Hospital groups keep asking us for a faster way to get samples and medicines from roof to roof. Please design a battery multirotor delivery drone for them, with its own insulated cargo box. It has to carry 2.5 kg for 23 minutes and work in the rain, sealed to IP45. The goods come in a carrier of 290 × 220 × 170 mm. With a full load they mustn't drift more than 5 °C in a flight when it's 20 °C warmer or colder outside. Reckon on 500 drones a year.

The roof stations already exist. The pad is 2 m square, and everything has to stay inside it, turning rotors included. A table 350 mm wide rises from the pad between the landing gear to take the box, and it needs at least 120 mm under the box to start from. The drone lets go of the box by itself, but must never drop it because the power failed. Between sites it's tied down in a van, in a bay of 1.2 × 1.5 m. Take-off mass is 20 kg at most. Ground staff swap the batteries without tools. One dead motor or one dead battery mustn't bring it down, and if everything else goes wrong it has to come down slowly with its rotors stopped.

This is a premium product: a grounded drone costs the customer more than a good part does, but don't spend where nobody gains. We're an instrument maker with metal and plastics shops. We can't lay up composites, and a small crew puts everything together by hand, so keep the fitting work simple.

**Design reasoning**

**Power first, because it sets everything else**

I budget 13.5 kg without goods, so 16 kg at take-off. Surviving a dead motor decides the rotor layout. A plain quadcopter falls. Six arms with 630 mm rotors would fit the 2 m pad and sweep 1.87 m², but when one motor stops, the opposite one must nearly stop too, and yaw control suffers. Eight separate arms solve that at the price of eight hinges, locks and cables. I choose four arms with two counter-rotating rotors on each: if one stops, its partner holds that corner up. The price is disc area. Four 660 mm discs sweep 1.37 m², which costs about 17% more induced power than the six.

At 16 kg each pair lifts 39 N through 0.342 m². The air moves at √(39 / (2 × 1.2 × 0.342)) = 6.9 m/s, so the ideal power is 271 W a pair, 1.08 kW in all. With 65% rotor and 85% drive efficiency that becomes 1.96 kW; with the electronics I plan on 2.1 kW. For 23 minutes that is 805 Wh.

One big battery would meet this, but its failure would end the flight. Two would leave half the energy after a fault. Five packs of 44.4 V and 4.5 Ah give 1,000 Wh, and four still hover at 12 A each, behind 30 A fuses. An ideal diode for each pack keeps a dead one from draining the rest.

**Aluminium where carbon would be lighter**

Carbon plate and tube would suit this frame, but we can't lay it up, so I use thin 7075. My piece-by-piece estimate is then 15.9 kg with wiring, or 18.4 kg at take-off. I size the structure for that mass at 2 g: 90 N on each arm.

The rear rotor stands 488 mm from its root, so the arm brings in 44 N m. A single 3 mm plate, bent across a 54 mm wide root, would see about 540 MPa and yield. Two 1.52 mm plates with a 40 mm bay between them take the same moment as a pull and a push of 1.06 kN, and the bay houses the power and flight electronics. Milled forks stand between the plates. Four M4 bolts at each root pass through both plates and the fork into the cast leg socket below, so one set of bolts holds arm and leg.

The arm tubes are 25.4 mm across with a 0.9 mm wall. The worst section is at the rivet hole in the knuckle: 90 N × 429 mm on 340 mm³ is 114 MPa, even if the collar round it carries nothing. The hole's edge sees up to three times that, 342 MPa; 7075 yields near 500. Its life under the rotors' vibration is to be tested.

**Folding for the van**

Open, the drone is 1.64 m wide over its blades, so the arms must fold. Each turns on a 6 mm shoulder screw. A threaded lock pin 40 mm from the hinge, turned with a hex key, holds it open, and the same pin in a second hole of the fork bars it when folded. The front arms swing back 110°, the rear ones 55°. With the blades folded on their pivots, it packs into about 1.06 × 1.33 m. A horn on each leg takes a tie-down cord; horns in front alone would leave the tail free to hop.

**Rotors and pods**

At 18.4 kg each rotor takes about 257 W at an estimated 2,540 rpm, which is 0.97 N m. The bought direct-drive motor gives 1.1 N m rated and 2 N m peak, so no reducer is needed. With one motor out, I estimate 1.4 N m for its partner: enough to land, not to carry on. The motor's two 6 × 15 × 5 mm bearings take some 45 N of thrust at 2 g.

The 12,000 blades a year are moulded in glass-filled nylon, gated at the root so that the fibres run lengthwise. They are thickest near the leading edge, against flutter. Each pod is one moulding, with a die-cast heat sink closing its outer side over the motor controller. The motor mounts plug in on O-rings. Water drains under the lower motor through channels 0.8 mm high, too low for the 1 mm wire of the IP test.

**Holding and leaving the box**

The landing gear follows the station. The box hangs 147 mm above the pad, and at that height the splayed legs leave about 445 mm between them. At 3 g on landing, a leg carries 135 N and sees about 100 MPa where it leaves its socket; one skid touching first doubles that, still well under yield.

Two hooks reach 9 mm under the lid. I could hold them shut with servo torque, but then the box would depend on gears and current. Instead a double crank pushes both hooks shut through links and stops 5° past dead centre against a post. The weight of the box presses the crank harder onto that post. At 2 g each hook carries 32 N; with the toe 13 mm in and a 45 mm lever, each link sees 9 N. Opening under that load takes at most 2 × 9 N × 16 mm = 0.29 N m, against the servo's rated 1.1. One sensor reports the lock, another the box.

The box is a polypropylene moulding with a 5 mm foam liner. It leaves about 323 × 251 mm at the floor and 197 mm of height. At roughly 3.4 W/m²K over 0.41 m², a 20 °C difference passes 28 W: 38 kJ in a flight, or some 4 °C in 2.5 kg of mostly watery goods.

**Batteries, wires and weather**

Three packs slide in from the tail above the frame and two below. Pointed rails, or a glide at the side for the upper middle pack, which stands on edge, and a funnel line each one up before its plug arrives, and a sprung latch clicks in behind its cap. A thumb frees it.

A 12 AWG pair and four signal wires run through each arm. Every rotor has its own throttle line, which the power board can switch from one flight controller to the other. The pod's power plug doesn't pass the arm's grommets, so it is soldered on after threading: a job I'd rather have avoided. It has to give way to two slim single-pole plugs that can't be swapped, once the controller's board is laid out for them.

The covers are 2 mm ASA mouldings, or 1.6 mm for the hatch and the underside. Most seams have a lap, rubber or die-cut foam, and the vents have felt. A bought parachute for 20 kg lies under a snap-in hatch, tied to the two arches that carry the cargo hooks. Before it fires, it cuts all eight throttles.

Plates and ribs are laser-cut flat and join with screws into tapped edges or pressed-in nuts, which spares the crew most loose nuts. They build the lower deck first, then add forks, upper deck and landing frames, and bolt these through. Arms, covers, propellers, batteries and box follow. The flight controllers sit on a tray that comes out through the tail, once the lower batteries, the tail panel, the radar behind it and the inertial board are out.

**Check**

- Payload 2.5 kg: met, with the motors at 0.97 N m against their rated 1.1. Carrier: met, 290 × 220 × 170 mm in 323 × 251 × 197.
- 23 minutes: met only at the 16 kg budget. At 18.4 kg, power rises to 2.1 × (18.4/16)^1.5 = 2.6 kW and the flight takes about 990 of 1,000 Wh. With no reserve, I count it as missed until the packs grow to 6 Ah: they then hold 1,332 Wh, and even at 20 kg the flight takes 2,100 × (20/16)^1.5 × 23/60 = 1,125 Wh. How much of the other 207 Wh cold and age take has to be measured first.
- Take-off mass: 18.4 kg by estimate, within 20 only with the small packs and motors. In proportion, the larger cells add 1.23 kg, their longer cases 0.1 and the heavier motors 0.64, which makes 20.4: a miss until at least 0.4 kg comes out of the frame and the scales confirm it.
- Pad: met, 1.64 × 1.55 m on 2 × 2, with 0.18 m a side for landing error. Van bay: met, 1.06 × 1.33 m in 1.2 × 1.5. Tie-down: a horn for a cord on each of the four legs, to be tested.
- Station: height met, 147 mm under the box against 120. The 350 mm table clears the legs by 47 mm a side, so the drone must land square and that close to the middle: not shown until landing trials.
- Release by itself: met, at 0.29 N m against the servo's rated 1.1. Box held without power: met, by the crank 5° past dead centre.
- Dead battery: met for staying up: at 18.4 kg the other four give 2,600 / (4 × 44.4) = 15 A each, behind 30 A fuses. With a fifth of the energy gone, it has to cut the flight short. Dead motor: to be tested; it must land at once. To fly on, it needs heavier motors, rated for 1.4 × 20/18.4 = 1.52 N m, once a test stand bears out the 1.4.
- Slow descent with rotors stopped: to be tested.
- Temperature drift: about 4 °C by estimate, to be tested.
- IP45: to be tested. At the nose corners the upper plate and side panels would leave a bare 0.4 mm seam, so the plate reaches out under the panels there, and they stand 0.7 mm above it and squeeze a 1 mm foam strip by 30%.
- Battery swap without tools: met.
- 500 a year and simple fitting: the processes suit the number; assembly time is to be tested. Cost: not costed; that must be done before moulds are ordered.

The blades need a spin test, soaked and warm: I estimate flutter at 4,550 rpm against the controller's limit of 4,000.

**Short of energy and of torque**

The model that follows still has the small packs and motors, the frame at its full weight and the soldered plug. The plug can wait; the other three hold up release. At the same section the larger packs are some 42 mm longer, so their ribs, latches and the balance have to be worked out anew, and so has the place where the frame gives up its 0.4 kg.

design.py (build123d, millimetres) builds the pieces and their assembly, and ends with product, the parts list, where each made piece names the folder of its shop programs. Its other words: bodies: what moves as one, the first standing still; joins: how the copies of a body hold; joints: a tree, each at 0 in the pose drawn; stops: copies that meet at the end of a range; loops: pins that close a linkage; cables: drawn only; order: each copy with the way it comes from, and how far; show: about six seconds of the product at work; set: formed after fitting; limbs: a latch, tab or flap that bends as part of its piece; carries: the load of its use; yearly: how many are made in a year; spec: the ratings, loads, sizes and flows of such a product; drives: what moves each axis; tools: tool points with their payload; balances: it walks, flies, swims or balances; harnesses: wires and cables with their ends, holds and runs, cut to length. Part 1 of 4:

FILE: design.py
"""Medical delivery drone: four folding arms, eight coaxial rotors, five batteries and a hooked cargo box."""
from functools import cache
from math import atan2, cos, degrees, hypot, radians, sin, sqrt, tan

from build123d import *


# ---- Layout. X points to the nose. Heights in the fuselage count from the level of the arms.
ARM_Z = 500
GEAR_X = 28  # middle of landing gear, clamp and box
ROOT_X, ROOT_Y = 192, 90  # arm roots and leg tops, from that middle
SKID_X, SKID_Y, SKID_Z = 276, 289, 20
AZIMUTH = {"front": 61, "rear": 125}
ARM_LENGTH = {"front": 458, "rear": 488}
FOLD = {"front": 110, "rear": 55}
WALL, UNDER_WALL = 2, 1.6  # the covers; belly and dock cover
DRAFT = 1
M3_CLEAR, M4_CLEAR, M3_CLINCH, TAPPING_PILOT = 3.4, 4.5, 4.2, 2.3
BOSS_D = 6

# ---- Frame
BAY = 40  # between the two plates
PLATE_T = 1.52
DECK = BAY / 2 + PLATE_T
HULL_Y, PLATE_Y, TAIL_X = 105, 102.5, -183
POST_W, POST_T, POST_AXIS, POST_SIDE, POST_LOW, POST_THREAD = 15.875, 7.938, -3.5, 4, -15, 9
SIDE_SCREWS_X, TAIL_SCREW_Y = (-45, 103, 180), 57
RIB_T = 6.35  # partitions, keel and hoop
PARTITION_Y, PARTITION_SCREWS_X, ROOF_SCREWS_X, COVER_SCREW_X = 38.5, (-150, -60), (-150, -50), -75
BRACKET_X, STAY_L = 272, 55  # the nose bracket, and its stays to the hoop
HOOP_X, HOOP_TOP, HOOP_SCREW_Y, HOOP_SIDE_Z = BRACKET_X - STAY_L - RIB_T / 2, 110, 38.5, 70
STAY_Y, STAY_Z = 52, 106
TIE_MOUNTS, TIE_MOUNT_H = [(153, 62), (153, -62), (-30, -62), (-30, 62), (-28, 0)], 6
GROMMETS = [(-2, -43), (-2, 43), (142, 0), (236, 0), (236, -26)]

# ---- Arm fold, along the arm from the leg top
FORK_FLOOR, FORK_GAP, FORK_W, PIN_U, PIN_V, EAR_R = 30, 32, 54, 38, 20, 7
FORK_WAIST, FORK_EYE, FOLD_PLAY = 36, 19, 0.1
WIRE_WAY = (24, 31, 8.5)  # width, height, corner
ARM_GROMMET, ARM_GROMMET_T, ARM_GROMMET_EYE = (27, 34, 10), 10, 6  # closed-cell foam, squeezed 25 to 32% between fork and harness
ROOT_BOLTS = [(2, -19), (2, 19), (-12, 19), (-12, -19)]  # along and across the leg's lean
HINGE_D, BUSH_D, LOCK_HOLE_D, LOCK_D = 6, 8, 6.38, 6.33
STOW_LEVER = 9  # from the hinge to where the lock pin bars the folded knuckle
DOWELS, DOWEL_D, DOWEL_L, DOWEL_OUT = [(-6, 13.5), (-6, -13.5)], 3, 8, 1.4
ROOT_SCREW_Z, ROOT_SCREW_END, ROOT_THREAD = 7, 5.3, 5  # four heads on the flank that faces the middle of the hull
KNUCKLE_GROMMET_EYE = 9
KNUCKLE_H, KNUCKLE_FACE, KNUCKLE_END, COLLAR_D, LUG_R, HEEL = 29.9, 48, 70, 29.4, 7.5, 6
ARM_D, LEG_D, TUBE_WALL = 25.4, 20.637, 0.9
ARM_BORE, LEG_BORE, ARM_WIRE_D, TUBE_START = 25.6, 20.8, 21, 34
RIVET_D, RIVET_IN, POD_RIVET = 3.3, 25, 66

# ---- Pod, from its middle; x points outboard
POD_R, POD_H, POD_BORE, POD_WALL = 33, 96, 60, 2.4
POD_FACE, POD_W, POD_BOX_H, POD_CORNER = 34, 67, 85, 7
POD_SOCKET, POD_SEAT = 72, 33
SINK_X, SINK_FLOOR, FIN_TIP, FINS_Z, LAMP_Z, LAMP_X = 39, 37, 46, (9, 14.2, 19.4, 24.6), 34, 43
LAMP_W, LAMP_H = 28, 7
SINK_SCREW_X, SINK_SCREW_Z = 29.5, 25
SINK_FACE, POD_GASKET_T = 35, 1.5  # closed-cell foam, squeezed to 1
ESC_X, ESC_W, ESC_H, ESC_SCREW_Y, BOARD_T = 34.8, 50, 77, 21, 1.6
PAD_W, PAD_H, PAD_R, PAD_T, PAD_Z = 40, 15, 2, 1.5, 17  # squeezed to 1.2 by the transistors
MOUNT_FLANGE, MOUNT_FLOOR, MOUNT_H, MOUNT_BORE, MOUNT_SCREW_Z = 2, 2, 9.6, 53, 6.6
MOUNT_SCREWS, MOUNT_VENT_R, MOUNT_VENT_D, MOUNT_EYE = (90, 180, 270), 19, 12, 14
RING_ID, RING_CORD, GROOVE_D, GROOVE_W, GROOVE_Z = 57, 1.5, 57.7, 2, 3.5  # O-ring 57 x 1.5, squeezed 23%
DRAIN_W, DRAIN_H = 3.175, 0.8
MOTOR_Z = POD_H / 2 + MOUNT_FLANGE
MOTOR_D, MOTOR_H, MOTOR_BOLT_R = 66, 24, 16

# ---- Propeller
HUB_T, CAP_T, PIVOT_R, HUB_BOLT_R, PILOT_D = 4.76, 1.9, 25, 17, 6
SPACER_D, SPACER_H, LUG_D, LUG_H, WASHER_T = 6, 6, 16, 4.8, 0.5
BLADE = [  # from the pivot: station, chord, pitch angle, thickness, share of the chord ahead of the pivot line
    (5, 14, 0, 4.4, 0.5), (11, 15, 1, 4.4, 0.5), (19, 22, 9, 4.4, 0.47), (29, 40, 17, 4.4, 0.42), (44, 53, 21, 4.4, 0.38),
    (70, 55, 19, 4.3, 0.37), (115, 48, 15, 4, 0.37), (165, 40, 12, 3.5, 0.37), (215, 32, 10, 2.9, 0.37), (260, 26, 8, 2.4, 0.37),
    (290, 21, 7, 2, 0.35), (305, 16, 7, 1.6, 0.25)]
BLADE_FOLD = 75
BLADE_EDGE = 0.9

# ---- Landing gear
SOCKET_D, SOCKET_FLANGE, SOCKET_END, LEG_START, LEG_BOLT = 25, 6, 48, 12, 36
CAST_BORE, SKID_BORE = 20, 21  # a leg's seat before milling; the skid's seat, bonded as cast
CORNER_D, CORNER_END, CORNER_SEAT = 25, 40, 13
CORNER_LUG = (-17, 29)  # clamp screw, across and along the leg
FOOT_X, FOOT_L, FOOT_W = 24, 30, 18
CLIP_AT, CLIP_D, CLIP_H = 147, 27, 44

# ---- Covers
EAVE, CROWN, CROWN_SLOPE = 100, 126, 0.8
SHOULDER, SHOULDER_R = [(0.4, 6), (48, 0)], 10  # inset from the eave and drop from the crown
CHEEK_X, CHEEK_Y, CHEEK_ANGLE = 265, 103.5, 34
NOSE = [(-19.5, 348), (22, 357), (EAVE, 347)]  # height and front face
SEAM_X, COVER_EDGE, SEAM = 232, 107, 0.4
KNEE = [(198, COVER_EDGE, 40), (SEAM_X, 88), (264, 52, 20)]  # edge between yellow and grey
CHEEK_WINDOWS = [[(84, 98, 1), (66, 96, 1), (64, 60, 0.6), (86, 89, 1)], [(87, 82, 0.5), (68, 56, 0.5), (72, 54, 0.5), (87, 75, 0.5)]]
NOSE_SCREWS = [(y, z) for y in (-80, 80) for z in (2, 40)]
BELT_X, BELT_LOW, BELT_TOP, BELT_EAR = (-137, 194), -24, 29, -27
VENT_X, VENT_L, VENTS_Z = 127, 66, (45, 66, 87)
VENT_LAND = 0.9  # a blunt lip that fills
INTAKE_Z = 12
FILTER, INTAKE_FILTER, FILTER_T = (VENT_L + 10, 58, 4), (66, 13, 3), 1
CORNER_SEAL, NOSE_SEAL, SEAL_T, DOCK_SEAL_T = (12, BAY, 1), (32, BAY, 1), 9, 5  # closed-cell foam
AERIAL_Y, SILL_SEAL, SILL_SQUEEZE = 10, (205, 5, 1), 1.3
LAP_Y, LAP_T, LAP_H = 101.2, 1.2, 5  # tongue of the side panels, behind cover and nose
SEAM_SEAL_W, SEAM_SEAL_T, SEAM_BEAD = 12, 1.2, 0.3
PANEL_SEAL, PANEL_SEAL_X, PANEL_SEAL_T, PANEL_GAP = (68, WALL, 0.5), 230, 1, 0.7  # between upper plate and side panel, squeezed to the gap
HATCH_T, HATCH_RIM, HATCH_LAND, HATCH_LEDGE, HATCH_GASKET_T = 1.6, 5.2, 3.5, 6.6, 2  # depths count from the crown
HATCH_TABS_X, HATCH_TAB, HATCH_CATCH, HATCH_BARB = (-22, 22), (16, 1.4), 15, 0.5  # four tabs let go at about 120 N
RIDGE_X, RIDGE, PANEL_SEAMS_X = -28, (6, 80, 2.5), (0, 200)
SIDE_CAMERA, PORT, PORT_SIZE = (40, 80), (30, 50), (48, 24)
PORT_BEVEL, PORT_DEPTH, BUTTON_X, BUTTON_D, TETHER_X, TETHER_L = 9, 5, 19, 12, 36, 16  # behind the flap
FLAP_OUT = TETHER_L - PORT_DEPTH - WALL
BELLY_X, BELLY_Y, BELLY_FLOOR = 66, 78, -82
BELLY_SCREWS = [(x, y) for x in (122, 232) for y in (-48, 48)]
ANTENNAS_X, ANTENNA_D, ANTENNA_H, ANTENNA_HOLE = (-100, 270), 32, 24, 8.5
LANDING_CAMERA_X, BOX_SENSOR_X, LIDAR_X = 254, 135, 300
WELL_D = 7

# ---- Batteries, from the rear of the case
BATT_L, BATT_W, BATT_H, BATT_R, BATT_WALL, BATT_STEP = 140, 76, 65, 8, 1.5, 92
BATT_NOSE, BATT_NOSE_W, BATT_DRAFT = 18, 30, 0.55
BATT_VENT_X, BATT_VENT_D, VENT_PATCH_D = 62, 4, 8
CELL_PAD, CELL_PAD_T, CELL_PAD_X = (56, 42, 3), 6.5, 58  # foam that holds the cells and lets them swell
PLUG_W, PLUG_H, PLUG_L = 20, 10, 8
PLUG_SEAL, PLUG_SEAL_T, PLUG_SEAL_SEAT = (29, 29, 4), 4, 2.8  # foam, which also presses the battery against its latch
GUIDE_W, GUIDE_L, GUIDE_LEAD, GUIDE_EAR = 42.6, 16, 8, 1.5  # funnel for the battery's nose
LATCH_L, LATCH_W, LATCH_T, LATCH_FOOT, LATCH_TIP, LATCH_OPEN = 34, 10, 2, 3, 9, 7
GLIDE, GLIDE_T = (6, 18, 1), 2.5
HANDLE_H, HANDLE_OUT, HANDLE_T, BATT_CAP_T = 19, 43, 10, 2.8
RAIL_L, RAIL_W, RAIL_H, RAIL_X, RAIL_PITCH, RAIL_POINT = 96, 12, 10, -90, 64, 12
DOCK_X, SOCKET_PITCH = -24, 50
BATT_X = DOCK_X + PLATE_T - BATT_L - BATT_NOSE
BATT_Z = DECK + RAIL_H + 32.3
BATT_Y = {"upper": 82, "lower": 43}
BATT_TOP = BATT_Z + BATT_H / 2 + 0.4
HAT = BATT_Z + BATT_W - BATT_H / 2 + 0.4  # over the battery that stands on edge
DOCK_SCREWS_Z, LATCHES_Z, FENDER_Z = (36, 84), (44.5, 83.2), (59, 77.5)
DOCK_COVER_SCREWS = [(y, -88) for y in (-70, 70)]

# ---- Cargo clamp and box
BOX_L, BOX_W, BOX_H, BOX_Z, BOX_WALL, LID_H = 346, 274, 234, 147, 1.6, 14
LINER_WALL, LINER_COVER_T = 5, 4
SNAP_L, SNAP_REACH, LID_RIBS_X = 60, 2.6, (22, 32)
TAB_L, TAB_H, TAB_FLARE = 90, 6, 7  # one finger tab a side frees the lid
LID_GASKET_W, LID_GASKET_T, FINGER_HOLE, FINGER_PITCH = 2.4, 2, 22, 60
BOX_TOP = BOX_Z + BOX_H - ARM_Z
PIVOT_Z, CRANK_Z = BOX_TOP + 15, BOX_TOP + 60
CRANK_R, LINK_L, OVER_CENTRE, CRANK_TURN, LINK_T = 16, 79, 5, 120, 4.76
HOOK_Y = CRANK_R * cos(radians(OVER_CENTRE)) + sqrt(LINK_L ** 2 - (CRANK_R * sin(radians(OVER_CENTRE))) ** 2)
HOOK_T, ARCH_T, ARCH_FOOT, ARCH_SCREW, SHAFT_D = 12.7, 7.94, 103, 7.5, 4
ARCH_TONGUE, TOE = 8, 13
SLOT_L, SLOT_W, SLOT_OUT = 44, 23, 7.5
SLOT_THROAT, SHELF_T, POCKET_H, POCKET_WALL = 23, 2.7, 9.2, 1.2
HORN_PITCH, HORN_TOP, BRACKET_T, CRANK_W, CRANK_L, STOP_D, STOP_L = 14, 16.6, 1.9, 10, 68, 6, 20
LINK_X = GEAR_X + HOOK_T / 2 + 0.9
CRANK_X = LINK_X + LINK_T + 0.9
SERVO_X = CRANK_X + LINK_T + HORN_TOP
SERVO_SCREWS = [(y, z) for y in (-34.85, 14.65) for z in (-5, 5)]  # standard servo ears, 49.5 x 10
SERVO_FOOT = [(51, -30), (51, 22)]

# ---- Avionics
STANDOFF_H = 8
BOARD_Z = STANDOFF_H - DECK
POWER_AT, POWER_SIZE, POWER_HOLES = (68, 0), (104, 150), (94, 84)
FLIGHT_AT, FLIGHT_SIZE, FLIGHT_HOLES = [(-72, 19), (-72, -19)], (56, 36), (48, 28)
TRAY_AT, TRAY_SIZE = (FLIGHT_AT[0][0], 0), (60, 78)
IMU_AT, IMU_SIZE, IMU_HOLES, DAMPER_H = (-130, 0), (34, 46), (26, 38), 10
BATTERY_PLUGS, FLIGHT_PLUGS, IMU_PLUGS = [(-36.5, y) for y in (-34, -17, 0, 17, 34)], [(24.4, 0), (-22, 0), (17, 0)], [(11, 7.4), (11, -7.4)]
COMPUTER_AT, COMPUTER_SIZE, COMPUTER_HOLES = (166, 0), (66, 96, 34), (50, 106)
COMPUTER_PORTS = {  # the side's bearing, place along it, and socket
    "power": (180, 28, "XT30"), "bus": (180, 12, "JST GH 3"), "radio": (180, -30, "JST GH 4"), "left camera": (90, 10, "SMA"), "right camera": (270, -10, "SMA"),
    "left eye": (0, 38, "SMA"), "right eye": (0, -38, "SMA"), "landing camera": (0, 0, "SMA"), "radar": (0, 20, "JST GH 4"), "lidar": (0, -22, "JST GH 4")}
PORT_Z, PORT_OUT, SOCKETS = 11, 3, {"XT30": (12, 7, 1), "JST GH 3": (7, 4.3, 0), "JST GH 4": (8.3, 4.3, 0), "JST GH 6": (10.8, 4.3, 0), "SMA": (6.3, 6.3, 3.15)}
RADIO_AT, RADIO_SIZE, RADIO_HOLES = (75, 80), (56, 32, 14), (66, 20)
CHUTE_AT, CHUTE_SIZE, CHUTE_HOLES, CHUTE_POST = (75, 0), (108, 152, 73), (84, 162), 25
BRACKET_FOOT = [(258, -30), (258, 30)]
NOSE_CAMERA, CAMERA_PITCH, CAMERA_FACE = (73, 83), 32, 6
RADAR_Z, RADAR_PITCH, LIDAR_HOLES, TAIL_RADAR_X, TAIL_RADAR_PITCH = 62, 40, (30, 44), -172, 50

# ---- Grommets
GROMMET_HOLE = 20  # hole in the panel
GROMMET_T = 1.5  # panel thickness
GROMMET_BORE = 15  # bore, for the cable
GROMMET_OD = 23  # flange diameter
GROMMET_F = 2  # flange thickness, each side
GROMMET_H = 5.5  # height over all
GROMMET_SKIN, GROMMET_EYE = 0.5, 7  # membrane, which stretches over the plugs, and its hole


# ================================================================ Sketch helpers

def polar(r, angle, about=(0, 0)):
    return about[0] + r * cos(radians(angle)), about[1] + r * sin(radians(angle))


def turned(point, angle, about=(0, 0)):
    return polar(point[1], angle + 90, polar(point[0], angle, about))


def slope(length, angle=DRAFT):
    return length * tan(radians(angle))


def grid(pitch, about=(0, 0)):
    return [(about[0] + a * pitch[0] / 2, about[1] + b * pitch[1] / 2) for a, b in ((-1, -1), (1, -1), (1, 1), (-1, 1))]


def pair(pitch):
    return [(s * pitch / 2, 0) for s in SIDES]


def both_sides(half, flip=1):
    """A symmetric outline from one half; flip is the coordinate that changes sign."""
    return half + [tuple(-v if k == flip else v for k, v in enumerate(p)) for p in reversed(half) if p[flip]]


def counterclockwise(points):
    area = sum(p[0] * q[1] - q[0] * p[1] for p, q in zip(points, points[1:] + points[:1]))
    return points if area > 0 else points[::-1]


def corners(points):
    """Each corner of an outline, with the ways to its neighbours and its radius."""
    points = counterclockwise(list(points))
    spots = [Vector(p[0], p[1]) for p in points]
    for k, p in enumerate(spots):
        yield p, (spots[k - 1] - p).normalized(), (spots[(k + 1) % len(spots)] - p).normalized(), (*points[k], 0)[2]


def inset(points, by, radii=None):
    """The outline moved inward; its corner radii follow, or shrink by radii."""
    moved = []
    for p, back, ahead, r in corners(points):
        a, b = Vector(back.Y, -back.X), Vector(-ahead.Y, ahead.X)
        q = p + (a + b) * (by / (1 + a.dot(b)))
        less = (by if radii is None else radii) * (1 if ahead.cross(back).Z > 0 else -1)
        moved.append((q.X, q.Y, max(r - less, 0.4) if r else 0))
    return moved


def outline(points, plane=Plane.XY):
    """A face from corners (x, y) or (x, y, radius)."""
    bends, edges = [], []
    for p, back, ahead, r in corners(points):
        half = radians(back.get_angle(ahead)) / 2
        bends.append((p + back * (r / tan(half)), p + (back + ahead).normalized() * (r / sin(half) - r), p + ahead * (r / tan(half))) if r else (p,))
    for bend, following in zip(bends, bends[1:] + bends[:1]):
        if len(bend) > 1:
            edges.append(Edge.make_three_point_arc(*bend))
        if (following[0] - bend[-1]).length > 1e-5:
            edges.append(Edge.make_line(bend[-1], following[0]))
    return plane * Face(Wire(edges))


def oblong(w, h, r, about=(0, 0)):
    return [(x, y, r) for x, y in grid((w, h), about)]


def prism(points, plane, height, draft=0):
    """The outline raised from its plane, narrowing by the draft angle."""
    if not draft:
        return Solid.extrude(outline(points, plane), plane.z_dir * height)
    ends = outline(inset(points, 0), plane), outline(inset(points, slope(abs(height), draft)), plane.offset(height))
    return Solid.make_loft([face.outer_wire() for face in ends], ruled=True)


def peg(start, way, d, length, draft=0):
    """A round boss or bore, narrowing by the draft angle."""
    plane = Plane(origin=start, z_dir=way)
    return Solid.make_cone(d / 2, d / 2 - slope(length, draft), length, plane) if draft else Solid.make_cylinder(d / 2, length, plane)


def skin(sections, ruled=True):
    return Solid.make_loft([outline(points, plane).outer_wire() for points, plane in sections], ruled=ruled)


def level(z):
    return Plane.XY.offset(z)


def across(x):
    return Plane.YZ.offset(x)


def flank(y):
    """The x-z plane at y; it faces -y."""
    return Plane.XZ.offset(-y)


X, Y, Z = Vector(1, 0, 0), Vector(0, 1, 0), Vector(0, 0, 1)
SIDES = (1, -1)
CROWN_PLANE = Plane(origin=(0, 0, CROWN), x_dir=(1, 0, -slope(1, CROWN_SLOPE)), z_dir=(slope(1, CROWN_SLOPE), 0, 1))
CHEEK_PLANE = Plane(origin=(CHEEK_X, -CHEEK_Y, EAVE), x_dir=(*polar(1, CHEEK_ANGLE), 0), z_dir=(*polar(1, CHEEK_ANGLE - 90), 0))
COVER_SCREWS = [(x, s * y, z) for x, y, z in ((COVER_SCREW_X, PARTITION_Y, HAT + WALL), (HOOP_X, HOOP_SCREW_Y, HOOP_TOP)) for s in SIDES]
LEG = Vector(SKID_X - ROOT_X, SKID_Y - ROOT_Y, SKID_Z - ARM_Z + DECK)  # front left, from top to foot
LEG_LEAN, LEG_AZIMUTH, LEG_RAKE = LEG.get_angle(-Z), degrees(atan2(LEG.Y, LEG.X)), 90 - LEG.get_angle(X)


# ================================================================ Covers

def canopy_plan(front):
    cheek = CHEEK_Y - slope(front - CHEEK_X, CHEEK_ANGLE)
    return both_sides([(front, cheek, 14), (CHEEK_X, CHEEK_Y, 30), (200, HULL_Y, 600), (DOCK_X, HULL_Y, 150), (-146, 87, 16), (-168, 32, 40)])


@cache
def canopy(depth=0):
    """Top cover and nose as one body, so far under their outer skin."""
    plan = canopy_plan(NOSE[-1][1])
    rows = [(inset(canopy_plan(front), depth), level(z - (depth if z < 0 else 0))) for z, front in NOSE]
    rows += [(inset(plan, step_in + depth * share, depth), CROWN_PLANE.offset(-drop - depth * (1 - share / 7))) for (step_in, drop), share in zip(SHOULDER, (1, 0))]
    body = skin(rows)
    shoulder = [edge for edge in body.edges() if abs(rows[-2][1].to_local_coords(edge.center()).Z) < 0.01]
    return body.fillet(SHOULDER_R - depth, shoulder)


COVER_SIDE = [(-200, COVER_EDGE), *KNEE[:2], (SEAM_X, 160), (-200, 160)]
NOSE_SIDE = [(x + SEAM, *rest) for x, *rest in [(SEAM_X, 160), *KNEE[1:], (KNEE[2][0], 24), (270, -4), (270, -60), (400, -60), (400, 160)]]
HAT_Y = PARTITION_Y + RIB_T / 2 + 0.5


def well(x, y, floor, way, grow, length):
    """A sunk screw seat that opens along way, so far outside its hollow."""
    return peg((x, y, floor + way * (WALL - grow)), way * Z, WELL_D + 1.6 * grow, length, -0.75)


def battery_arch():
    return prism(both_sides([(HAT_Y + 4.5, HAT - 26), (HAT_Y + 4, HAT + 4, 5)], 0), across(-175), 30)


HATCH_WAY = oblong(CHUTE_SIZE[0] + 5, CHUTE_SIZE[1] + 5, 12, CHUTE_AT)
HATCH_EDGE, HATCH_SIDE = inset(HATCH_WAY, -HATCH_LAND), CHUTE_SIZE[1] / 2 + 2.5
HATCH_TABS = [(CHUTE_AT[0] + x, s) for x in HATCH_TABS_X for s in SIDES]


def hatch_seat(grow):
    """The rebate that the parachute's hatch lies in, so far outside its hollow."""
    return prism(inset(HATCH_EDGE, -0.3 - grow), CROWN_PLANE.offset(-HATCH_LEDGE - grow), 12, -2)


def make_top_cover():
    lips = [prism(oblong(HATCH_TAB[0] + 4, 1.6, 0, (x, s * (HATCH_SIDE + 0.3))), CROWN_PLANE.offset(-HATCH_CATCH), 8, -2) for x, s in HATCH_TABS]
    with BuildPart() as cover:
        add(canopy())
        add(canopy(WALL).cut(*[well(*seat, 1, WALL, 25) for seat in COVER_SCREWS], hatch_seat(1.4), *lips), mode=Mode.SUBTRACT)
        extrude(outline(COVER_SIDE, flank(0)), 120, both=True, mode=Mode.INTERSECT)
        add(battery_arch(), mode=Mode.SUBTRACT)
        add([hatch_seat(0), prism(HATCH_WAY, CROWN_PLANE.offset(-HATCH_CATCH), 10, -1.5)], mode=Mode.SUBTRACT)
        add(prism(oblong(*RIDGE, (RIDGE_X, 0)), CROWN_PLANE, 1.4, 45))
        add(prism(inset(oblong(*RIDGE, (RIDGE_X, 0)), 0.6), CROWN_PLANE.offset(-WALL), 0.9, 45), mode=Mode.SUBTRACT)
        for seat in COVER_SCREWS:
            add([well(*seat, 1, 0, 25), peg(seat, Z, M3_CLEAR, WALL)], mode=Mode.SUBTRACT)
        with Locations(CROWN_PLANE.location * Pos(ANTENNAS_X[0], 0)):
            Cylinder(ANTENNA_HOLE / 2, 8, mode=Mode.SUBTRACT)
    return cover.part


def make_parachute_hatch():
    """Lies flush in the top cover; the ejector throws it off."""
    (width, thick), face = HATCH_TAB, HATCH_SIDE - 0.15
    tip, under = HATCH_SIDE + HATCH_BARB, -HATCH_CATCH - HATCH_BARB
    tab = [(face - thick - 0.3, -3.6), (face + 3, -3.6), (face + 3, -HATCH_RIM), (face, -HATCH_RIM), (face, 0.15 - HATCH_CATCH), (tip, under), (tip, under - 0.3),
           (face - 0.3, under - 2.5), (face - thick + 0.1, under - 2.5)]
    with BuildPart() as hatch:
        add(prism(HATCH_EDGE, CROWN_PLANE.offset(-HATCH_RIM), 8, 1.5))
        add(canopy(), mode=Mode.INTERSECT)
        add(prism(inset(HATCH_EDGE, 1.6), CROWN_PLANE.offset(-HATCH_RIM), 8, 1.5) & canopy(HATCH_T), mode=Mode.SUBTRACT)
        for x, s in HATCH_TABS:
            add(CROWN_PLANE.location * prism([(s * y, z) for y, z in tab], across(x - width / 2), width))
    return hatch.part


HATCH_GASKET = inset(HATCH_EDGE, -0.1), inset(HATCH_WAY, -0.4)


def make_hatch_gasket():
    return plate(HATCH_GASKET[0], HATCH_GASKET_T, windows=HATCH_GASKET[1:])


def make_seam_seal():
    """Bonded into the nose; the top cover presses on its bead."""
    band = lambda start, length: prism(oblong(240, 60, 0, (0, EAVE + 28)), across(SEAM_X + start), length)
    with BuildPart() as seal:
        add(canopy(WALL) & band(-SEAM_SEAL_W / 2, SEAM_SEAL_W))
        add(canopy(WALL - SEAM_BEAD) & band(1 - SEAM_SEAL_W / 2, 1.2))
        add(canopy(WALL + SEAM_SEAL_T), mode=Mode.SUBTRACT)
    return seal.part


def cheek_windows():
    return [prism([(s * y, z, r) for y, z, r in window], across(280), 55) for window in CHEEK_WINDOWS for s in SIDES]


def make_nose_cowl(drilled=True):
    (_, _), (low, tip), (high, top) = NOSE
    front = Plane(origin=(tip, 0, low), x_dir=Y, z_dir=(high - low, 0, tip - top))
    seats = [(BRACKET_X + BRACKET_T, y, z) for y, z in NOSE_SCREWS]
    with BuildPart() as nose:
        add(canopy())
        add(canopy(WALL).cut(*[peg(seat, X, BOSS_D, 40, -0.5) for seat in seats]), mode=Mode.SUBTRACT)
        extrude(outline(NOSE_SIDE, flank(0)), 120, both=True, mode=Mode.INTERSECT)
        add(prism(oblong(64, 66, 12, (0, 40)), front.offset(-0.2), 1, 30))  # radome
        add(cheek_windows(), mode=Mode.SUBTRACT)
        add(prism(oblong(60, 7, 3, (0, INTAKE_Z)), across(345), 20), mode=Mode.SUBTRACT)  # air intake
        add([peg(seat, X, TAPPING_PILOT + 0.1, 18, 0.6) for seat in seats], mode=Mode.SUBTRACT)
        if drilled:
            with Locations(CROWN_PLANE.location * Pos(ANTENNAS_X[1], 0)):
                Cylinder(ANTENNA_HOLE / 2, 8, mode=Mode.SUBTRACT)
    return nose.part


def make_cheek_pane():  # smoked: a nose camera looks through it
    with BuildPart() as pane:
        with BuildSketch():
            RectangleRounded(56, 49, 3)
        extrude(amount=1.5)
    return pane.part


PANEL_SIDE = [(BELT_X[0], BELT_LOW, 3), (BELT_X[1], BELT_LOW, 3), (BELT_X[1], DECK + PANEL_GAP, 2), (KNEE[2][0] + SEAM, DECK + PANEL_GAP, 0.5),
              *[(x - SEAM, z - SEAM, *r) for x, z, *r in KNEE[::-1]], (DOCK_X, COVER_EDGE - SEAM, 2), (DOCK_X, BELT_TOP + 1.5, 3), (BELT_X[0], BELT_TOP + 1.5, 3)]
PANEL_SCREWS = [(x, POST_LOW) for x in SIDE_SCREWS_X] + [(HOOP_X, HOOP_SIDE_Z)]
SIDE_CAMERA_Y = HULL_Y - CAMERA_FACE - 8


def bevelled(w, h, r, about=(0, 0)):
    """An oblong with its upper front corner cut off."""
    a, b, (x, z, _), d = oblong(w, h, r, about)
    return [a, b, (x, z - PORT_BEVEL, r), (x - PORT_BEVEL, z, r), d]


def port_pocket(grow):
    """The closed recess behind the flap, so far outside its hollow."""
    return prism(inset(bevelled(*PORT_SIZE, 7, PORT), 3 - grow), flank(-HULL_Y), -PORT_DEPTH - grow, DRAFT)


def panel_lap():
    """A tongue that stands up behind the edges of cover and nose, so that rain runs off outside."""
    edge = [(DOCK_X - 20, 0), (KNEE[2][0] - SEAM, 0), *PANEL_SIDE[4:7], (DOCK_X - 20, COVER_EDGE - SEAM)]
    back, root = flank(LAP_T - LAP_Y), HULL_Y - WALL - LAP_Y + LAP_T
    lap = prism(inset(edge, -LAP_H), back, LAP_T).fuse(prism(edge, back, root)).cut(prism(inset(edge, LAP_T), back, root))
    return lap & prism([(DOCK_X + 8, 66), (252, 66), (252, 130), (DOCK_X + 8, 130)], back, root)


def make_right_panel():
    inner, outer = WALL - HULL_Y, flank(-HULL_Y)
    recess = bevelled(50, 27, 7, (SIDE_CAMERA[0] - 9, SIDE_CAMERA[1] + 1))
    ears = [(SIDE_CAMERA[0] + s * CAMERA_PITCH / 2, -SIDE_CAMERA_Y - 2, SIDE_CAMERA[1]) for s in SIDES]
    with BuildPart() as panel:
        add(prism(PANEL_SIDE, flank(inner), WALL))
        add(panel_lap())
        for x in (75, 180):  # ribs
            add(prism(oblong(1.3, 70, 0.5, (x, 64)), flank(inner), -6, DRAFT))
        for x in SIDE_SCREWS_X:  # ears under the screws
            add(prism([(x - 9, BELT_LOW), (x - 6, BELT_EAR, 2), (x + 6, BELT_EAR, 2), (x + 9, BELT_LOW)], flank(inner), WALL))
        add(prism(inset(recess, -1.5), flank(inner), -0.8, 30))
        add(prism(recess, outer, -1, 45), mode=Mode.SUBTRACT)
        add([peg(ear, -Y, BOSS_D, 10.3, -DRAFT) for ear in ears])
        add([peg(ear, -Y, TAPPING_PILOT, 9) for ear in ears], mode=Mode.SUBTRACT)
        crease = [(-HULL_Y - 0.1, BELT_TOP - 2.2), (-HULL_Y + 0.6, BELT_TOP - 1), (-HULL_Y - 0.1, BELT_TOP + 0.2)]
        extrude(outline(crease, across(0)), 280, both=True, mode=Mode.SUBTRACT)
        for x in PANEL_SEAMS_X:
            add(prism([(x - 0.8, -HULL_Y - 0.1), (x, -HULL_Y + 0.5), (x + 0.8, -HULL_Y - 0.1)], level(BELT_TOP - 1), COVER_EDGE - BELT_TOP + 1), mode=Mode.SUBTRACT)
        for z in VENTS_Z:  # louvres
            mouth, throat = oblong(VENT_L + 4, 11, 4, (VENT_X, z - 1)), oblong(VENT_L - 4, 3.5, 1.5, (VENT_X, z + 1.5))
            add(skin([(mouth, outer), (throat, flank(inner - VENT_LAND)), (throat, flank(inner))]), mode=Mode.SUBTRACT)
        add(port_pocket(WALL))
        add(port_pocket(0), mode=Mode.SUBTRACT)
        add(prism(oblong(14, 14, 5, (PORT[0] + PORT_SIZE[0] / 2 + 7, PORT[1] - 2)), outer, -0.7, 60), mode=Mode.SUBTRACT)  # under the flap's tab
        with BuildSketch(outer):
            with Locations(SIDE_CAMERA):
                Circle(8.2)
            with Locations(*PANEL_SCREWS):
                Circle(M3_CLEAR / 2)
            with Locations((BUTTON_X, PORT[1])):
                Circle(BUTTON_D / 2 + 0.1)
            with Locations((TETHER_X, PORT[1])):
                Circle(1.35)
        extrude(amount=-PORT_DEPTH - WALL, mode=Mode.SUBTRACT)
    return panel.part


def make_left_panel():
    return mirror(make_right_panel(), Plane.XZ)


def make_right_flap():
    edge = bevelled(*PORT_SIZE, 7)
    lip, tail = inset(edge, 2.9), (TETHER_X - PORT[0], 0)
    with BuildPart() as flap:
        add(prism(edge, Plane.XY, 1.2, 30))
        add(prism(oblong(12, 9, 3, (PORT_SIZE[0] / 2, -2)), Plane.XY, 1.2))  # lift tab
        add(prism(lip, Plane.XY, -4).cut(prism(inset(lip, 1.5), Plane.XY, -4, 2)))  # grips in the recess
        add([peg((*tail, 0), -Z, 2.5, TETHER_L), peg((*tail, -TETHER_L), -Z, 3.5, 3, 15)])  # tether and its barb
    return flap.part


def make_left_flap():
    return mirror(make_right_flap(), Plane.XZ)


def pad(size, thickness):
    with BuildPart() as mat:
        with BuildSketch():
            RectangleRounded(*size)
        extrude(amount=thickness)
    return mat.part


def make_vent_filter():
    return pad(FILTER, FILTER_T)


def make_intake_filter():
    return pad(INTAKE_FILTER, FILTER_T)


def make_corner_seal():
    return pad(CORNER_SEAL, SEAL_T)


def make_arm_grommet():
    """Keeps out the rain that runs along the harness; it stretches over the plugs."""
    return plate(oblong(*ARM_GROMMET), ARM_GROMMET_T, {ARM_GROMMET_EYE: [(0, 0)]})


def make_knuckle_grommet():
    """Grips the harness, keeps it off the knuckle's edge and shuts the tube."""
    eye, r, neck = KNUCKLE_GROMMET_EYE / 2, ARM_WIRE_D / 2 + 0.1, TUBE_START - FORK_FLOOR - FOLD_PLAY
    return spun([(eye, 0, 3), (r, 0), (r, neck), (r + 0.5, neck), (r + 0.5, neck + 0.6), (r - 0.5, neck + 2), (eye, neck + 2, 1)])


def make_nose_seal():
    return pad(NOSE_SEAL, SEAL_T)


def make_panel_seal():  # shuts the seam under the front of a side panel
    return pad(PANEL_SEAL, PANEL_SEAL_T)


def make_sill_seal():  # shuts the gap under the upper dock
    return pad(SILL_SEAL, DOCK_SEAL_T)


AERIAL_NOTCH = [(AERIAL_Y - 2.5, EAVE - 3, 1), (AERIAL_Y - 2.5, HAT + 4.5, 2), (AERIAL_Y + 2.5, HAT + 4.5, 2), (AERIAL_Y + 2.5, EAVE - 3, 1)]
DOCK_SEAL = both_sides([(HULL_Y - 1, EAVE - 3, 1), (HULL_Y - 1.5, CROWN - 6.3, 10), (56, CROWN - 0.2)], 0) + AERIAL_NOTCH


def make_dock_seal():
    """Stands 6.3 above the upper dock, and the top cover squeezes it to 4.5."""
    return plate(DOCK_SEAL, DOCK_SEAL_T)


ROOF_PLAN = both_sides([(DOCK_X - 0.5, HULL_Y - 1, 2), (-150, 90, 14), (-170, 36, 30)])


def roof_section(up):
    """All that lies under the battery roof, raised by up."""
    return both_sides([(120, BATT_TOP - 30), (120, BATT_TOP + up), (HAT_Y + 0.5 + up, BATT_TOP + up, 2.5 - up), (HAT_Y + up, HAT + up, 0.4 + up)], 0)


def make_battery_roof():
    rim = COVER_EDGE - SEAM - BATT_TOP
    with BuildPart() as roof:
        add(prism(ROOF_PLAN, level(BATT_TOP), 20, DRAFT))
        hollow = prism(inset(ROOF_PLAN, WALL + 0.3), level(BATT_TOP), 20, -DRAFT).fuse(prism(oblong(400, 230, 0), level(BATT_TOP + rim), 20))
        add(hollow.cut(prism(roof_section(WALL), across(-210), 420)), mode=Mode.SUBTRACT)
        extrude(outline(roof_section(0), across(0)), 210, both=True, mode=Mode.SUBTRACT)
        with Locations(*[(x, s * PARTITION_Y, HAT + WALL) for x in (*ROOF_SCREWS_X, COVER_SCREW_X) for s in SIDES]):
            Hole(M3_CLEAR / 2, WALL)
    return roof.part


TAIL_DEPTH, TAIL_BLOCK = 8, 3
TAIL_SEAL_Z, TAIL_SEAL_T, TAIL_SQUEEZE = 18.5, 6, 2
TAIL_SEAL = both_sides([(TAIL_SQUEEZE, 64.6, 1), (-1.7, 64.6, 1), (WALL - TAIL_DEPTH, 63, 0.5)])  # from the upper plate's edge


def tail_body(depth):
    rim, face = oblong(132, 51, 6, (0, 3.5)), oblong(128, 47, 6, (0, 3.5))
    back = across(TAIL_X - TAIL_DEPTH + depth)
    body = skin([(inset(rim, depth), across(TAIL_X - 0.2)), (inset(rim, depth + 0.03), across(TAIL_X - 1.7)), (inset(face, depth * 0.8), back)])
    return body.fuse(prism(inset(oblong(46, 38, 5, (0, 1)), depth * 0.6), back, -TAIL_BLOCK, 30))


def make_tail_panel():
    face = TAIL_X - TAIL_DEPTH
    with BuildPart() as panel:
        add(tail_body(0))
        add(tail_body(WALL), mode=Mode.SUBTRACT)
        add(prism(oblong(17, 17, 4), across(face - TAIL_BLOCK), WALL), mode=Mode.SUBTRACT)
        for s in SIDES:
            add(peg((TAIL_X, s * TAIL_SCREW_Y, 0), -X, 6.6, TAIL_DEPTH - 1, -DRAFT))
            add(peg((TAIL_X, s * TAIL_SCREW_Y, 0), -X, M3_CLEAR, TAIL_DEPTH), mode=Mode.SUBTRACT)
    return panel.part


def make_tail_seal():
    """Bonded into the tail panel. The upper plate's edge presses into it, so that rain on the deck stays off the avionics."""
    return plate(TAIL_SEAL, TAIL_SEAL_T)


def belly_body(depth):
    rows = [(-DECK, BELLY_X, 338, 0), (-64, BELLY_X + 2, 335, 2), (BELLY_FLOOR + 4 + depth * 0.7, 86, 308, 6), (BELLY_FLOOR + depth, 102, 292, 12)]  # height, rear, front, tuck
    plan = lambda rear, front, tuck: both_sides([(front, 46 - tuck, 10), (front - 66, BELLY_Y - tuck, 30), (rear, BELLY_Y - tuck, 12)])
    return skin([(inset(plan(*row[1:]), depth * lean, depth), level(row[0])) for row, lean in zip(rows, (1, 1.25, 0.85, 0.4))])


BELLY_RECESS, LIDAR_WINDOW = oblong(38, 22, 3, (152, -46)), oblong(60, 26, 5, (0, -41))


def belly_flank(s, depth):
    return Plane(origin=(0, s * (BELLY_Y + 1 - depth), 0), x_dir=X, z_dir=(0, -1, s * slope(1, 2.7)))


def belly_notches():
    """Round the servo and the front leg sockets."""
    legs = [prism([(188, 0), (189, -DECK - 8, 2), (241, -DECK - 8, 2), (242, 0)], flank(s * 60), -s * 22) for s in SIDES]
    return legs + [prism([(-43, 0), (40, 0), (38, -72, 3), (-41, -72, 3)], across(BELLY_X - 1), 26)]


def make_belly():
    floor = -DECK
    with BuildPart() as belly:
        add(belly_body(0))
        add(belly_body(UNDER_WALL).cut(*[well(x, y, floor, -1, WALL, 70) for x, y in BELLY_SCREWS]), mode=Mode.SUBTRACT)
        for x, y in BELLY_SCREWS:
            add([well(x, y, floor, -1, 0, 70), peg((x, y, floor), -Z, M3_CLEAR, WALL)], mode=Mode.SUBTRACT)
        add(belly_notches(), mode=Mode.SUBTRACT)
        add(prism(LIDAR_WINDOW, across(328), 15), mode=Mode.SUBTRACT)
        add([prism(BELLY_RECESS, belly_flank(s, 0.5), -s * 3, -30) for s in SIDES], mode=Mode.SUBTRACT)
        add([peg((x, 0, BELLY_FLOOR), Z, 20.5, UNDER_WALL) for x in (BOX_SENSOR_X, LANDING_CAMERA_X)], mode=Mode.SUBTRACT)
    return belly.part


DOCK_COVER_L = 36


def dock_cover_body(depth):
    return prism(inset(oblong(164, 2 * BATT_TOP, 8), depth), across(DOCK_X + PLATE_T), DOCK_COVER_L - depth, 2)


def make_dock_cover():
    seats = [(DOCK_X + PLATE_T, y, z) for y, z in DOCK_COVER_SCREWS]
    with BuildPart() as cover:
        add(dock_cover_body(0))
        fillet(cover.faces().sort_by(Axis.X)[-1].edges(), 3)
        add(dock_cover_body(UNDER_WALL), mode=Mode.SUBTRACT)
        split(bisect_by=Plane(origin=(DOCK_X, 0, -DECK - 0.3), z_dir=(slope(1), 0, 1)), keep=Keep.BOTTOM)
        add([peg(seat, X, BOSS_D - 0.6, DOCK_COVER_L - 1, -0.5) for seat in seats])
        add([peg(seat, X, TAPPING_PILOT + 0.1, 24, 0.6) for seat in seats], mode=Mode.SUBTRACT)
    return cover.part


# ================================================================ Batteries

def battery_body(depth):
    def ring(x, less):
        return inset(oblong(BATT_W, BATT_H, BATT_R), depth + less + slope(x, BATT_DRAFT)), across(x)
    case = skin([ring(0, 0), ring(BATT_STEP, 0), ring(BATT_STEP + 1.5, 0.6), ring(BATT_L - 2 - depth / 2, 0.6), ring(BATT_L - depth, 2.6 - depth / 2)])
    return case.fuse(prism(inset(oblong(BATT_NOSE_W, BATT_NOSE_W, 5), depth), across(BATT_L + BATT_NOSE - depth), -BATT_NOSE - 1, -DRAFT))


def plug_section(play=0):
    """D-shaped, so that it mates one way only."""
    return inset(both_sides([(PLUG_W / 2, -PLUG_H / 2, 0.6), (PLUG_W / 2, PLUG_H / 2, 6)], 0), -play)


def make_battery_glide():
    """Guides the battery that stands on edge, and bars it the wrong way round."""
    return pad(GLIDE, GLIDE_T)


def battery_vents():
    """A membrane on each side lets gas out and keeps rain out."""
    y = BATT_W / 2 - slope(BATT_VENT_X, BATT_DRAFT)
    return [Plane(origin=(BATT_VENT_X, s * y, 0), z_dir=(slope(1, BATT_DRAFT), s, 0)) for s in SIDES]


def make_battery_case(drilled=True):
    with BuildPart() as case:
        add(battery_body(0))
        for s in SIDES:  # runners that straddle the rail
            y = s * (RAIL_W / 2 + 1.4)
            add(skin([(oblong(2.8, 4, 0, (y, -BATT_H / 2 - 0.4)), across(0)), (oblong(1, 5, 0, (y, -BATT_H / 2 + 1.1)), across(BATT_STEP))]))
        add(battery_body(BATT_WALL), mode=Mode.SUBTRACT)
        add(prism(plug_section(0.15), across(BATT_L + BATT_NOSE), -3), mode=Mode.SUBTRACT)
        if drilled:
            add([peg(vent.origin, -vent.z_dir, BATT_VENT_D, 2 * BATT_WALL) for vent in battery_vents()], mode=Mode.SUBTRACT)
    return case.part


def handle_plan(depth):
    side, out, t = BATT_W / 2 - 3, -HANDLE_OUT, HANDLE_T
    return inset(both_sides([(out + t, side - 19, 5), (out + t + 10, side - t, 5), (-1, side - t), (-1, side), (out + 16, side, 10), (out, side - 15, 10)]), depth)


def make_battery_cap():
    lip, edge = inset(oblong(BATT_W, BATT_H, BATT_R), BATT_WALL + 0.1), slope(BATT_H / 2) - BATT_CAP_T
    with BuildPart() as cap:
        add(prism(oblong(BATT_W, BATT_H, BATT_R), across(0), -4))
        crown = [(0, -BATT_H / 2), (0, BATT_H / 2), (edge, BATT_H / 2), (-BATT_CAP_T, -HANDLE_H / 2), (edge, -BATT_H / 2)]
        extrude(outline(crown, flank(0)), BATT_W, both=True, mode=Mode.INTERSECT)
        add(skin([(handle_plan(less), level(z)) for less, z in ((0, -HANDLE_H / 2), (0.3, HANDLE_H / 2 - 0.8), (1, HANDLE_H / 2))]))
        add(prism(handle_plan(2.1), level(-HANDLE_H / 2), HANDLE_H - WALL, DRAFT), mode=Mode.SUBTRACT)
        add(prism(lip, across(0), 2.5).cut(prism(inset(lip, 1.3), across(0), 2.5)))  # tongue for the weld
    return cap.part


def make_cell_pad():
    return pad(CELL_PAD, CELL_PAD_T)


def make_plug_seal():
    return plate(oblong(*PLUG_SEAL), PLUG_SEAL_T, windows=[plug_section(0.3)])


LATCH_ROOT = RIB_T / 2 + 0.1


def make_battery_latch():
    """The battery pushes the finger aside, and the hook springs in behind its cap; a thumb frees it."""
    back, face, hook, seat = LATCH_ROOT - 0.6, LATCH_ROOT + LATCH_T - 0.6, -BATT_CAP_T, LATCH_L + LATCH_FOOT
    finger = [(LATCH_L, LATCH_ROOT, 0.4), (hook, back), (hook - 21, back, 0.8), (hook - 21, face, 0.8), (hook - 9, face, 2), (hook - 1.4, LATCH_TIP, 0.8),
              (hook, LATCH_TIP), (hook, face), (LATCH_L, LATCH_ROOT + LATCH_T)]
    saddle = [(seat + 4, LATCH_ROOT + 1.6), (seat + 4, LATCH_ROOT), (seat, LATCH_ROOT), (seat, -LATCH_ROOT), (seat + 4, -LATCH_ROOT), (seat + 4, -LATCH_ROOT - 1.6),
              (LATCH_L + 2, -LATCH_ROOT - 1.6), (LATCH_L, -LATCH_ROOT - 0.4)]
    with BuildPart() as latch:
        add([prism(finger + saddle, Plane.XY, s * LATCH_W / 2, 0.6) for s in SIDES])
        add(peg((LATCH_L - 0.5, 0, 0), X, M3_CLEAR, LATCH_FOOT + 1), mode=Mode.SUBTRACT)
        with Locations((hook - 3, face + 0.5)):  # cores out the hook
            Hole(1)
    return latch.part


def make_dock_guide():
    """Its ribs gather the battery's nose from 4 aside, and have centred it before the plug meets the socket."""
    nose, wall = BATT_NOSE_W / 2, GUIDE_W / 2 - 0.9
    rib = [(nose + 0.15, 0), (nose + 0.3, GUIDE_L - GUIDE_LEAD), (wall - 0.8, GUIDE_L)]
    with BuildPart() as guide:
        add([prism(oblong(GUIDE_W, GUIDE_W, 10), Plane.XY, GUIDE_L, 0.6), prism(oblong(10, SOCKET_PITCH + 9, 4), Plane.XY, GUIDE_EAR)])
        add(prism(inset(oblong(GUIDE_W, GUIDE_W, 10), 1.35), Plane.XY, GUIDE_L, -0.6), mode=Mode.SUBTRACT)
        with PolarLocations(0, 4):
            add([skin([(oblong(wall - x, 1.4 - z / 40, 0, ((wall + x) / 2, s * 8)), level(z)) for x, z in rib]) for s in SIDES])
        with GridLocations(1, SOCKET_PITCH, 1, 2):
            Hole(M3_CLEAR / 2)
    return guide.part


# ================================================================ Pods and propellers

POD_RIM = oblong(POD_W, POD_BOX_H, POD_CORNER)


def pod_section(depth):
    """The pod's box across the arm, with a ridge on the parting line."""
    w, h, r = POD_W / 2, POD_BOX_H / 2, POD_CORNER
    return inset([(w, -h, r), (w, h, r), (0, h + slope(w)), (-w, h, r), (-w, -h, r), (0, -h - slope(w))], depth)


def pod_room(depth):
    """The inside of the pod, open toward the heat sink, so far under the skin."""
    room = prism(inset(POD_RIM, depth), across(POD_FACE), -2 * POD_FACE, 0.5)
    r = POD_R - depth
    return room & prism([(POD_FACE, -r - 4), (POD_FACE, r + 4), (-r, r - 3, r - 0.5), (-r, 3 - r, r - 0.5)], level(-POD_H / 2), POD_H)


POD_HOLES = [((-POD_RIVET, 0, 15.1), -Z, RIVET_D, 32)] + [((SINK_SCREW_X, k * POD_W / 2, s * SINK_SCREW_Z), -k * Y, M3_CLEAR, 6) for s in SIDES for k in SIDES]
POD_HOLES += [((*polar(POD_R, a), s * (MOTOR_Z - MOUNT_SCREW_Z)), (*polar(-1, a), 0), M3_CLEAR, 6) for s in SIDES for a in MOUNT_SCREWS]


def make_pod_housing(drilled=True):
    with BuildPart() as pod:
        Cylinder(POD_R, POD_H)
        add(prism(pod_section(0), across(0), POD_FACE))
        with BuildSketch():  # arm socket, flaring into the barrel
            with BuildLine():
                Polyline((-24, 17), (-24, 0), (-POD_SOCKET, 0), (-POD_SOCKET, 15), (-48, 15.2))
                TangentArc((-48, 15.2), (-24, 17), tangent=(1, 0))
            make_face()
        revolve(axis=Axis.X)
        web = both_sides([(-31, 27), (-38, 18, 12), (-62, 14)])
        extrude(outline(web, flank(0)), 1.3, both=True)
        for s in SIDES:
            for z, reach in ((-6, 20), (0, 23), (6, 20)):  # ribs
                ends = [(oblong(length, thick, 0, (x, z)), flank(s * y)) for length, thick, x, y in ((44, 2.2, -42, 12), (5, 1.6, 1 - sqrt(POD_R ** 2 - reach ** 2), reach))]
                add(skin(ends))
            add(prism(oblong(17, 34, 4, (14, 0)), flank(s * POD_W / 2), -s, 30))  # label pad
        add(pod_room(POD_WALL), mode=Mode.SUBTRACT)
        Cylinder(POD_BORE / 2, POD_H, mode=Mode.SUBTRACT)
        add([peg((0, 0, s * POD_H / 2), -s * Z, POD_BORE + 0.8, 1, 30) for s in SIDES], mode=Mode.SUBTRACT)  # lead-in for the O-rings
        add([peg((-POD_SEAT, 0, 0), -X, ARM_BORE, 40, -0.5), peg((-POD_SEAT, 0, 0), X, ARM_WIRE_D, 10, 1)], mode=Mode.SUBTRACT)
        if drilled:
            add([peg(Vector(at) - way, way, d, depth) for at, way, d, depth in POD_HOLES], mode=Mode.SUBTRACT)
    return pod.part


SINK_HOLES = [((ESC_X, s * ESC_SCREW_Y, 0), X, 6) for s in SIDES] + [((SINK_SCREW_X, s * 31, k * SINK_SCREW_Z), -s * Y, 5) for s in SIDES for k in SIDES]

def make_heat_sink(drilled=True):
    lug_y = POD_W / 2 - POD_WALL - 0.1
    with BuildPart() as sink:
        add(prism(POD_RIM, across(SINK_FACE), SINK_X - SINK_FACE, 2))
        for z, root in [(0, 9)] + [(s * z, 2.2) for z in FINS_Z for s in SIDES]:
            add(skin([(oblong(POD_W - 3, root, 0.5, (0, z)), across(SINK_X)), (oblong(POD_W - 15, root - 0.9, 0.5, (0, z)), across(FIN_TIP))]))
        for s in SIDES:  # lamp hoods
            add(skin([(oblong(LAMP_W + 20, 14, 3, (0, s * LAMP_Z)), across(SINK_X)), (oblong(LAMP_W + 7, 12.4, 2, (0, s * LAMP_Z)), across(LAMP_X))]))
        add(prism(oblong(POD_W - 5, POD_BOX_H - 5, POD_CORNER - 2.5), across(SINK_FACE), SINK_FLOOR - SINK_FACE, 5), mode=Mode.SUBTRACT)
        add(prism(oblong(32, 5.2, 2), across(SINK_FLOOR), FIN_TIP - SINK_FLOOR - WALL, 3.5), mode=Mode.SUBTRACT)
        for s in SIDES:
            add(prism(oblong(LAMP_W + 4, LAMP_H + 3.2, 1.5, (0, s * LAMP_Z)), across(SINK_FLOOR), LAMP_X - SINK_FLOOR - 1.5, 4), mode=Mode.SUBTRACT)
            add(prism(oblong(LAMP_W, LAMP_H, 1, (0, s * LAMP_Z)), across(LAMP_X), -2), mode=Mode.SUBTRACT)
            add(peg((ESC_X, s * ESC_SCREW_Y, 0), X, 6.5, 2.5, -5))  # board seats
            for z in (-SINK_SCREW_Z, SINK_SCREW_Z):  # lugs that reach into the pod
                ends = [(oblong(4.8, 9, 1, (s * (lug_y - 2.3), z)), across(SINK_FLOOR + 0.5)), (oblong(4, 8, 1, (s * (lug_y - 2.2), z)), across(SINK_SCREW_X - 4))]
                add(skin(ends))
        if drilled:
            add([peg(at, way, 3, depth) for at, way, depth in SINK_HOLES], mode=Mode.SUBTRACT)
    return sink.part


def make_pod_gasket():
    return plate(POD_RIM, POD_GASKET_T, windows=[inset(POD_RIM, POD_WALL)])


def make_lamp_lens():
    with BuildPart() as lens:
        add(prism(oblong(LAMP_W + 2.6, LAMP_H + 2, 1.2), Plane.XY, -1.1))
        add(prism(oblong(LAMP_W - 0.2, LAMP_H - 0.2, 1), Plane.XY, 2.2, 3))
    return lens.part


def hub_plate(thickness, pivot_d, pilot_d):
    with BuildPart() as plate:
        with BuildSketch() as shape:
            Circle(HUB_BOLT_R + 5)
            with PolarLocations(PIVOT_R / 2, 3):
                SlotCenterToCenter(PIVOT_R, 14)
            fillet([v for v in shape.vertices() if hypot(v.X, v.Y) < HUB_BOLT_R + 5.1], 4)
            Circle(pilot_d / 2, mode=Mode.SUBTRACT)
            with PolarLocations(PIVOT_R, 3):
                Circle(pivot_d / 2, mode=Mode.SUBTRACT)
            with PolarLocations(HUB_BOLT_R, 3, 60):
                Circle(1.6, mode=Mode.SUBTRACT)
        extrude(amount=thickness)
    return plate.part


def make_hub():
    return hub_plate(HUB_T, 3, PILOT_D)


def make_hub_cap():
    return hub_plate(CAP_T, 3.2, 14)


def blade_lines(station, chord, angle, thickness, lead):
    """Points on the back and on the face of one blade section, from the leading edge.

    It is thickest at a seventh of the chord, so it twists about its line of lift and carries its mass well forward, against flutter."""
    back, face, edge = [], [], max(BLADE_EDGE + slope(BLADE_EDGE, angle), 3 - station / 10)  # the shank is blunt
    for s in (0, 0.04, 0.12, 0.3, 0.5, 0.75, 1):
        y = chord * cos(radians(angle)) * (lead - s)
        z = slope(y, angle) + 0.14 * (chord - BLADE[0][1]) * s * (1 - s)
        half = edge / 2 + (thickness - edge) * 2.1 * sqrt(s) * (1 - s) ** 3
        back.append(Vector(station, y, z + half))
        face.append(Vector(station, y, z - half))
    return back, face


def blade_curve(points):
    return Edge.make_spline(points, parameters=[0, 0.08, 0.18, 0.36, 0.55, 0.78, 1])


def make_ccw_blade():
    sections = []
    for row in BLADE:
        back, face = blade_lines(*row)
        sections.append(Face(Wire([blade_curve(back), Edge.make_line(back[-1], face[-1]), blade_curve(face), Edge.make_line(face[0], back[0])])))
    with BuildPart() as blade:
        loft(sections)
        with BuildSketch():
            with Locations((1.5, 0)):
                SlotCenterToCenter(3, LUG_D)
        extrude(amount=LUG_H / 2, both=True)
        Hole(SPACER_D / 2 + 0.1)
    return blade.part


def make_cw_blade():
    return mirror(make_ccw_blade(), Plane.XZ)


# ================================================================ Arms

def root_bolts(end):
    """The leg socket's bolts, along and across a left arm."""
    lean = LEG_AZIMUTH if end == "front" else 180 - LEG_AZIMUTH
    return [turned(bolt, lean - AZIMUTH[end]) for bolt in ROOT_BOLTS]


def lock_holes(end):
    """The lock pin goes through the knuckle to hold the arm open, or behind it to hold the arm folded."""
    behind = FORK_FLOOR + FOLD_PLAY - PIN_U - LOCK_HOLE_D / 2
    return [(PIN_U, -PIN_V), turned((behind, -STOW_LEVER), FOLD[end], (PIN_U, PIN_V))]


def fork_flank(end, s):
    """From the ear over the waist to the nearest bolt."""
    x, y, _ = inset(root_bolts(end), -4.5)[s > 0]
    ear = FORK_FLOOR - 3
    return [(ear, s * FORK_W / 2, 1), ((x + ear) / 2, s * FORK_WAIST / 2, 8.5), (x, y, 4.5)]


def fork_plan(end):
    tip, w, (u, v) = PIN_U + EAR_R, FORK_W / 2, lock_holes(end)[1]
    lobe = [(tip, v - 14, 8.5), (round(u + 6.5), v - 4, 6), (round(u + 6.5), v + 4, 6)] if u > tip else []
    back = [(x, y, 4.5) for x, y, _ in inset(root_bolts(end), -4.5)[2:]]
    return [(tip, -w, EAR_R), *lobe, (tip, w, EAR_R), *fork_flank(end, 1), *back, *fork_flank(end, -1)[::-1]]


def root_screws(end):
    s = 1 if end == "front" else -1
    ear, waist, bolt = (Vector(x, y) for x, y, _ in fork_flank(end, s))
    flats = [(ear + (waist - ear).normalized() * ROOT_SCREW_END, waist - ear), (bolt + (waist - bolt).normalized() * ROOT_SCREW_END, bolt - waist)]
    return [Plane(origin=at + k * ROOT_SCREW_Z * Z, z_dir=s * along.cross(Z)) for at, along in flats for k in SIDES]


def root_fork(end):
    with BuildPart() as fork:
        extrude(outline(fork_plan(end)), BAY / 2, both=True)
        add(prism(oblong(2 * FORK_W, FORK_GAP, 0), across(FORK_FLOOR), 30), mode=Mode.SUBTRACT)
        extrude(outline(oblong(*WIRE_WAY), across(0)), FORK_FLOOR + 1, both=True, mode=Mode.SUBTRACT)
        Hole(FORK_EYE / 2)  # to save weight
        with Locations(*root_bolts(end)):
            Hole(M4_CLEAR / 2)
        with Locations((PIN_U, PIN_V)):
            Hole(HINGE_D / 2)
        with Locations(*lock_holes(end)):
            Hole(LOCK_HOLE_D / 2)
        add([peg((*at, s * BAY / 2), -s * Z, DOWEL_D, DOWEL_L) for at in DOWELS for s in SIDES], mode=Mode.SUBTRACT)
        add([peg(seat.origin, -seat.z_dir, 3, ROOT_THREAD) for seat in root_screws(end)], mode=Mode.SUBTRACT)
    return fork.part


def make_front_fork():
    return root_fork("front")


def make_rear_fork():
    return root_fork("rear")


def knuckle_plan(end, nose=KNUCKLE_FACE):
    """The knuckle from above. Its heel meets the fork's floor when the arm is folded."""
    hinge, back = (PIN_U, PIN_V), PIN_U - FORK_FLOOR
    heel = [turned(p, -FOLD[end], hinge) for p in ((-back, 1), (-back, HEEL))]
    sweep = [(*polar(LUG_R / cos(radians(FOLD[end] / 2)), 180 - FOLD[end] / 2, hinge), back)]
    side = COLLAR_D / 2 + 0.5
    collar = [(KNUCKLE_FACE, -side), (nose, -side), (nose, side), (KNUCKLE_FACE, side)] if nose > KNUCKLE_FACE else []
    rear, shoulder = FORK_FLOOR + FOLD_PLAY, min(PIN_V + 5, heel[1][1] - 2)
    return [(rear, PIN_V - 3), (rear, -PIN_V - LUG_R, 4), (KNUCKLE_FACE, -PIN_V - LUG_R, LUG_R), *collar, (KNUCKLE_FACE, shoulder, 3), heel[1], heel[0], *sweep]
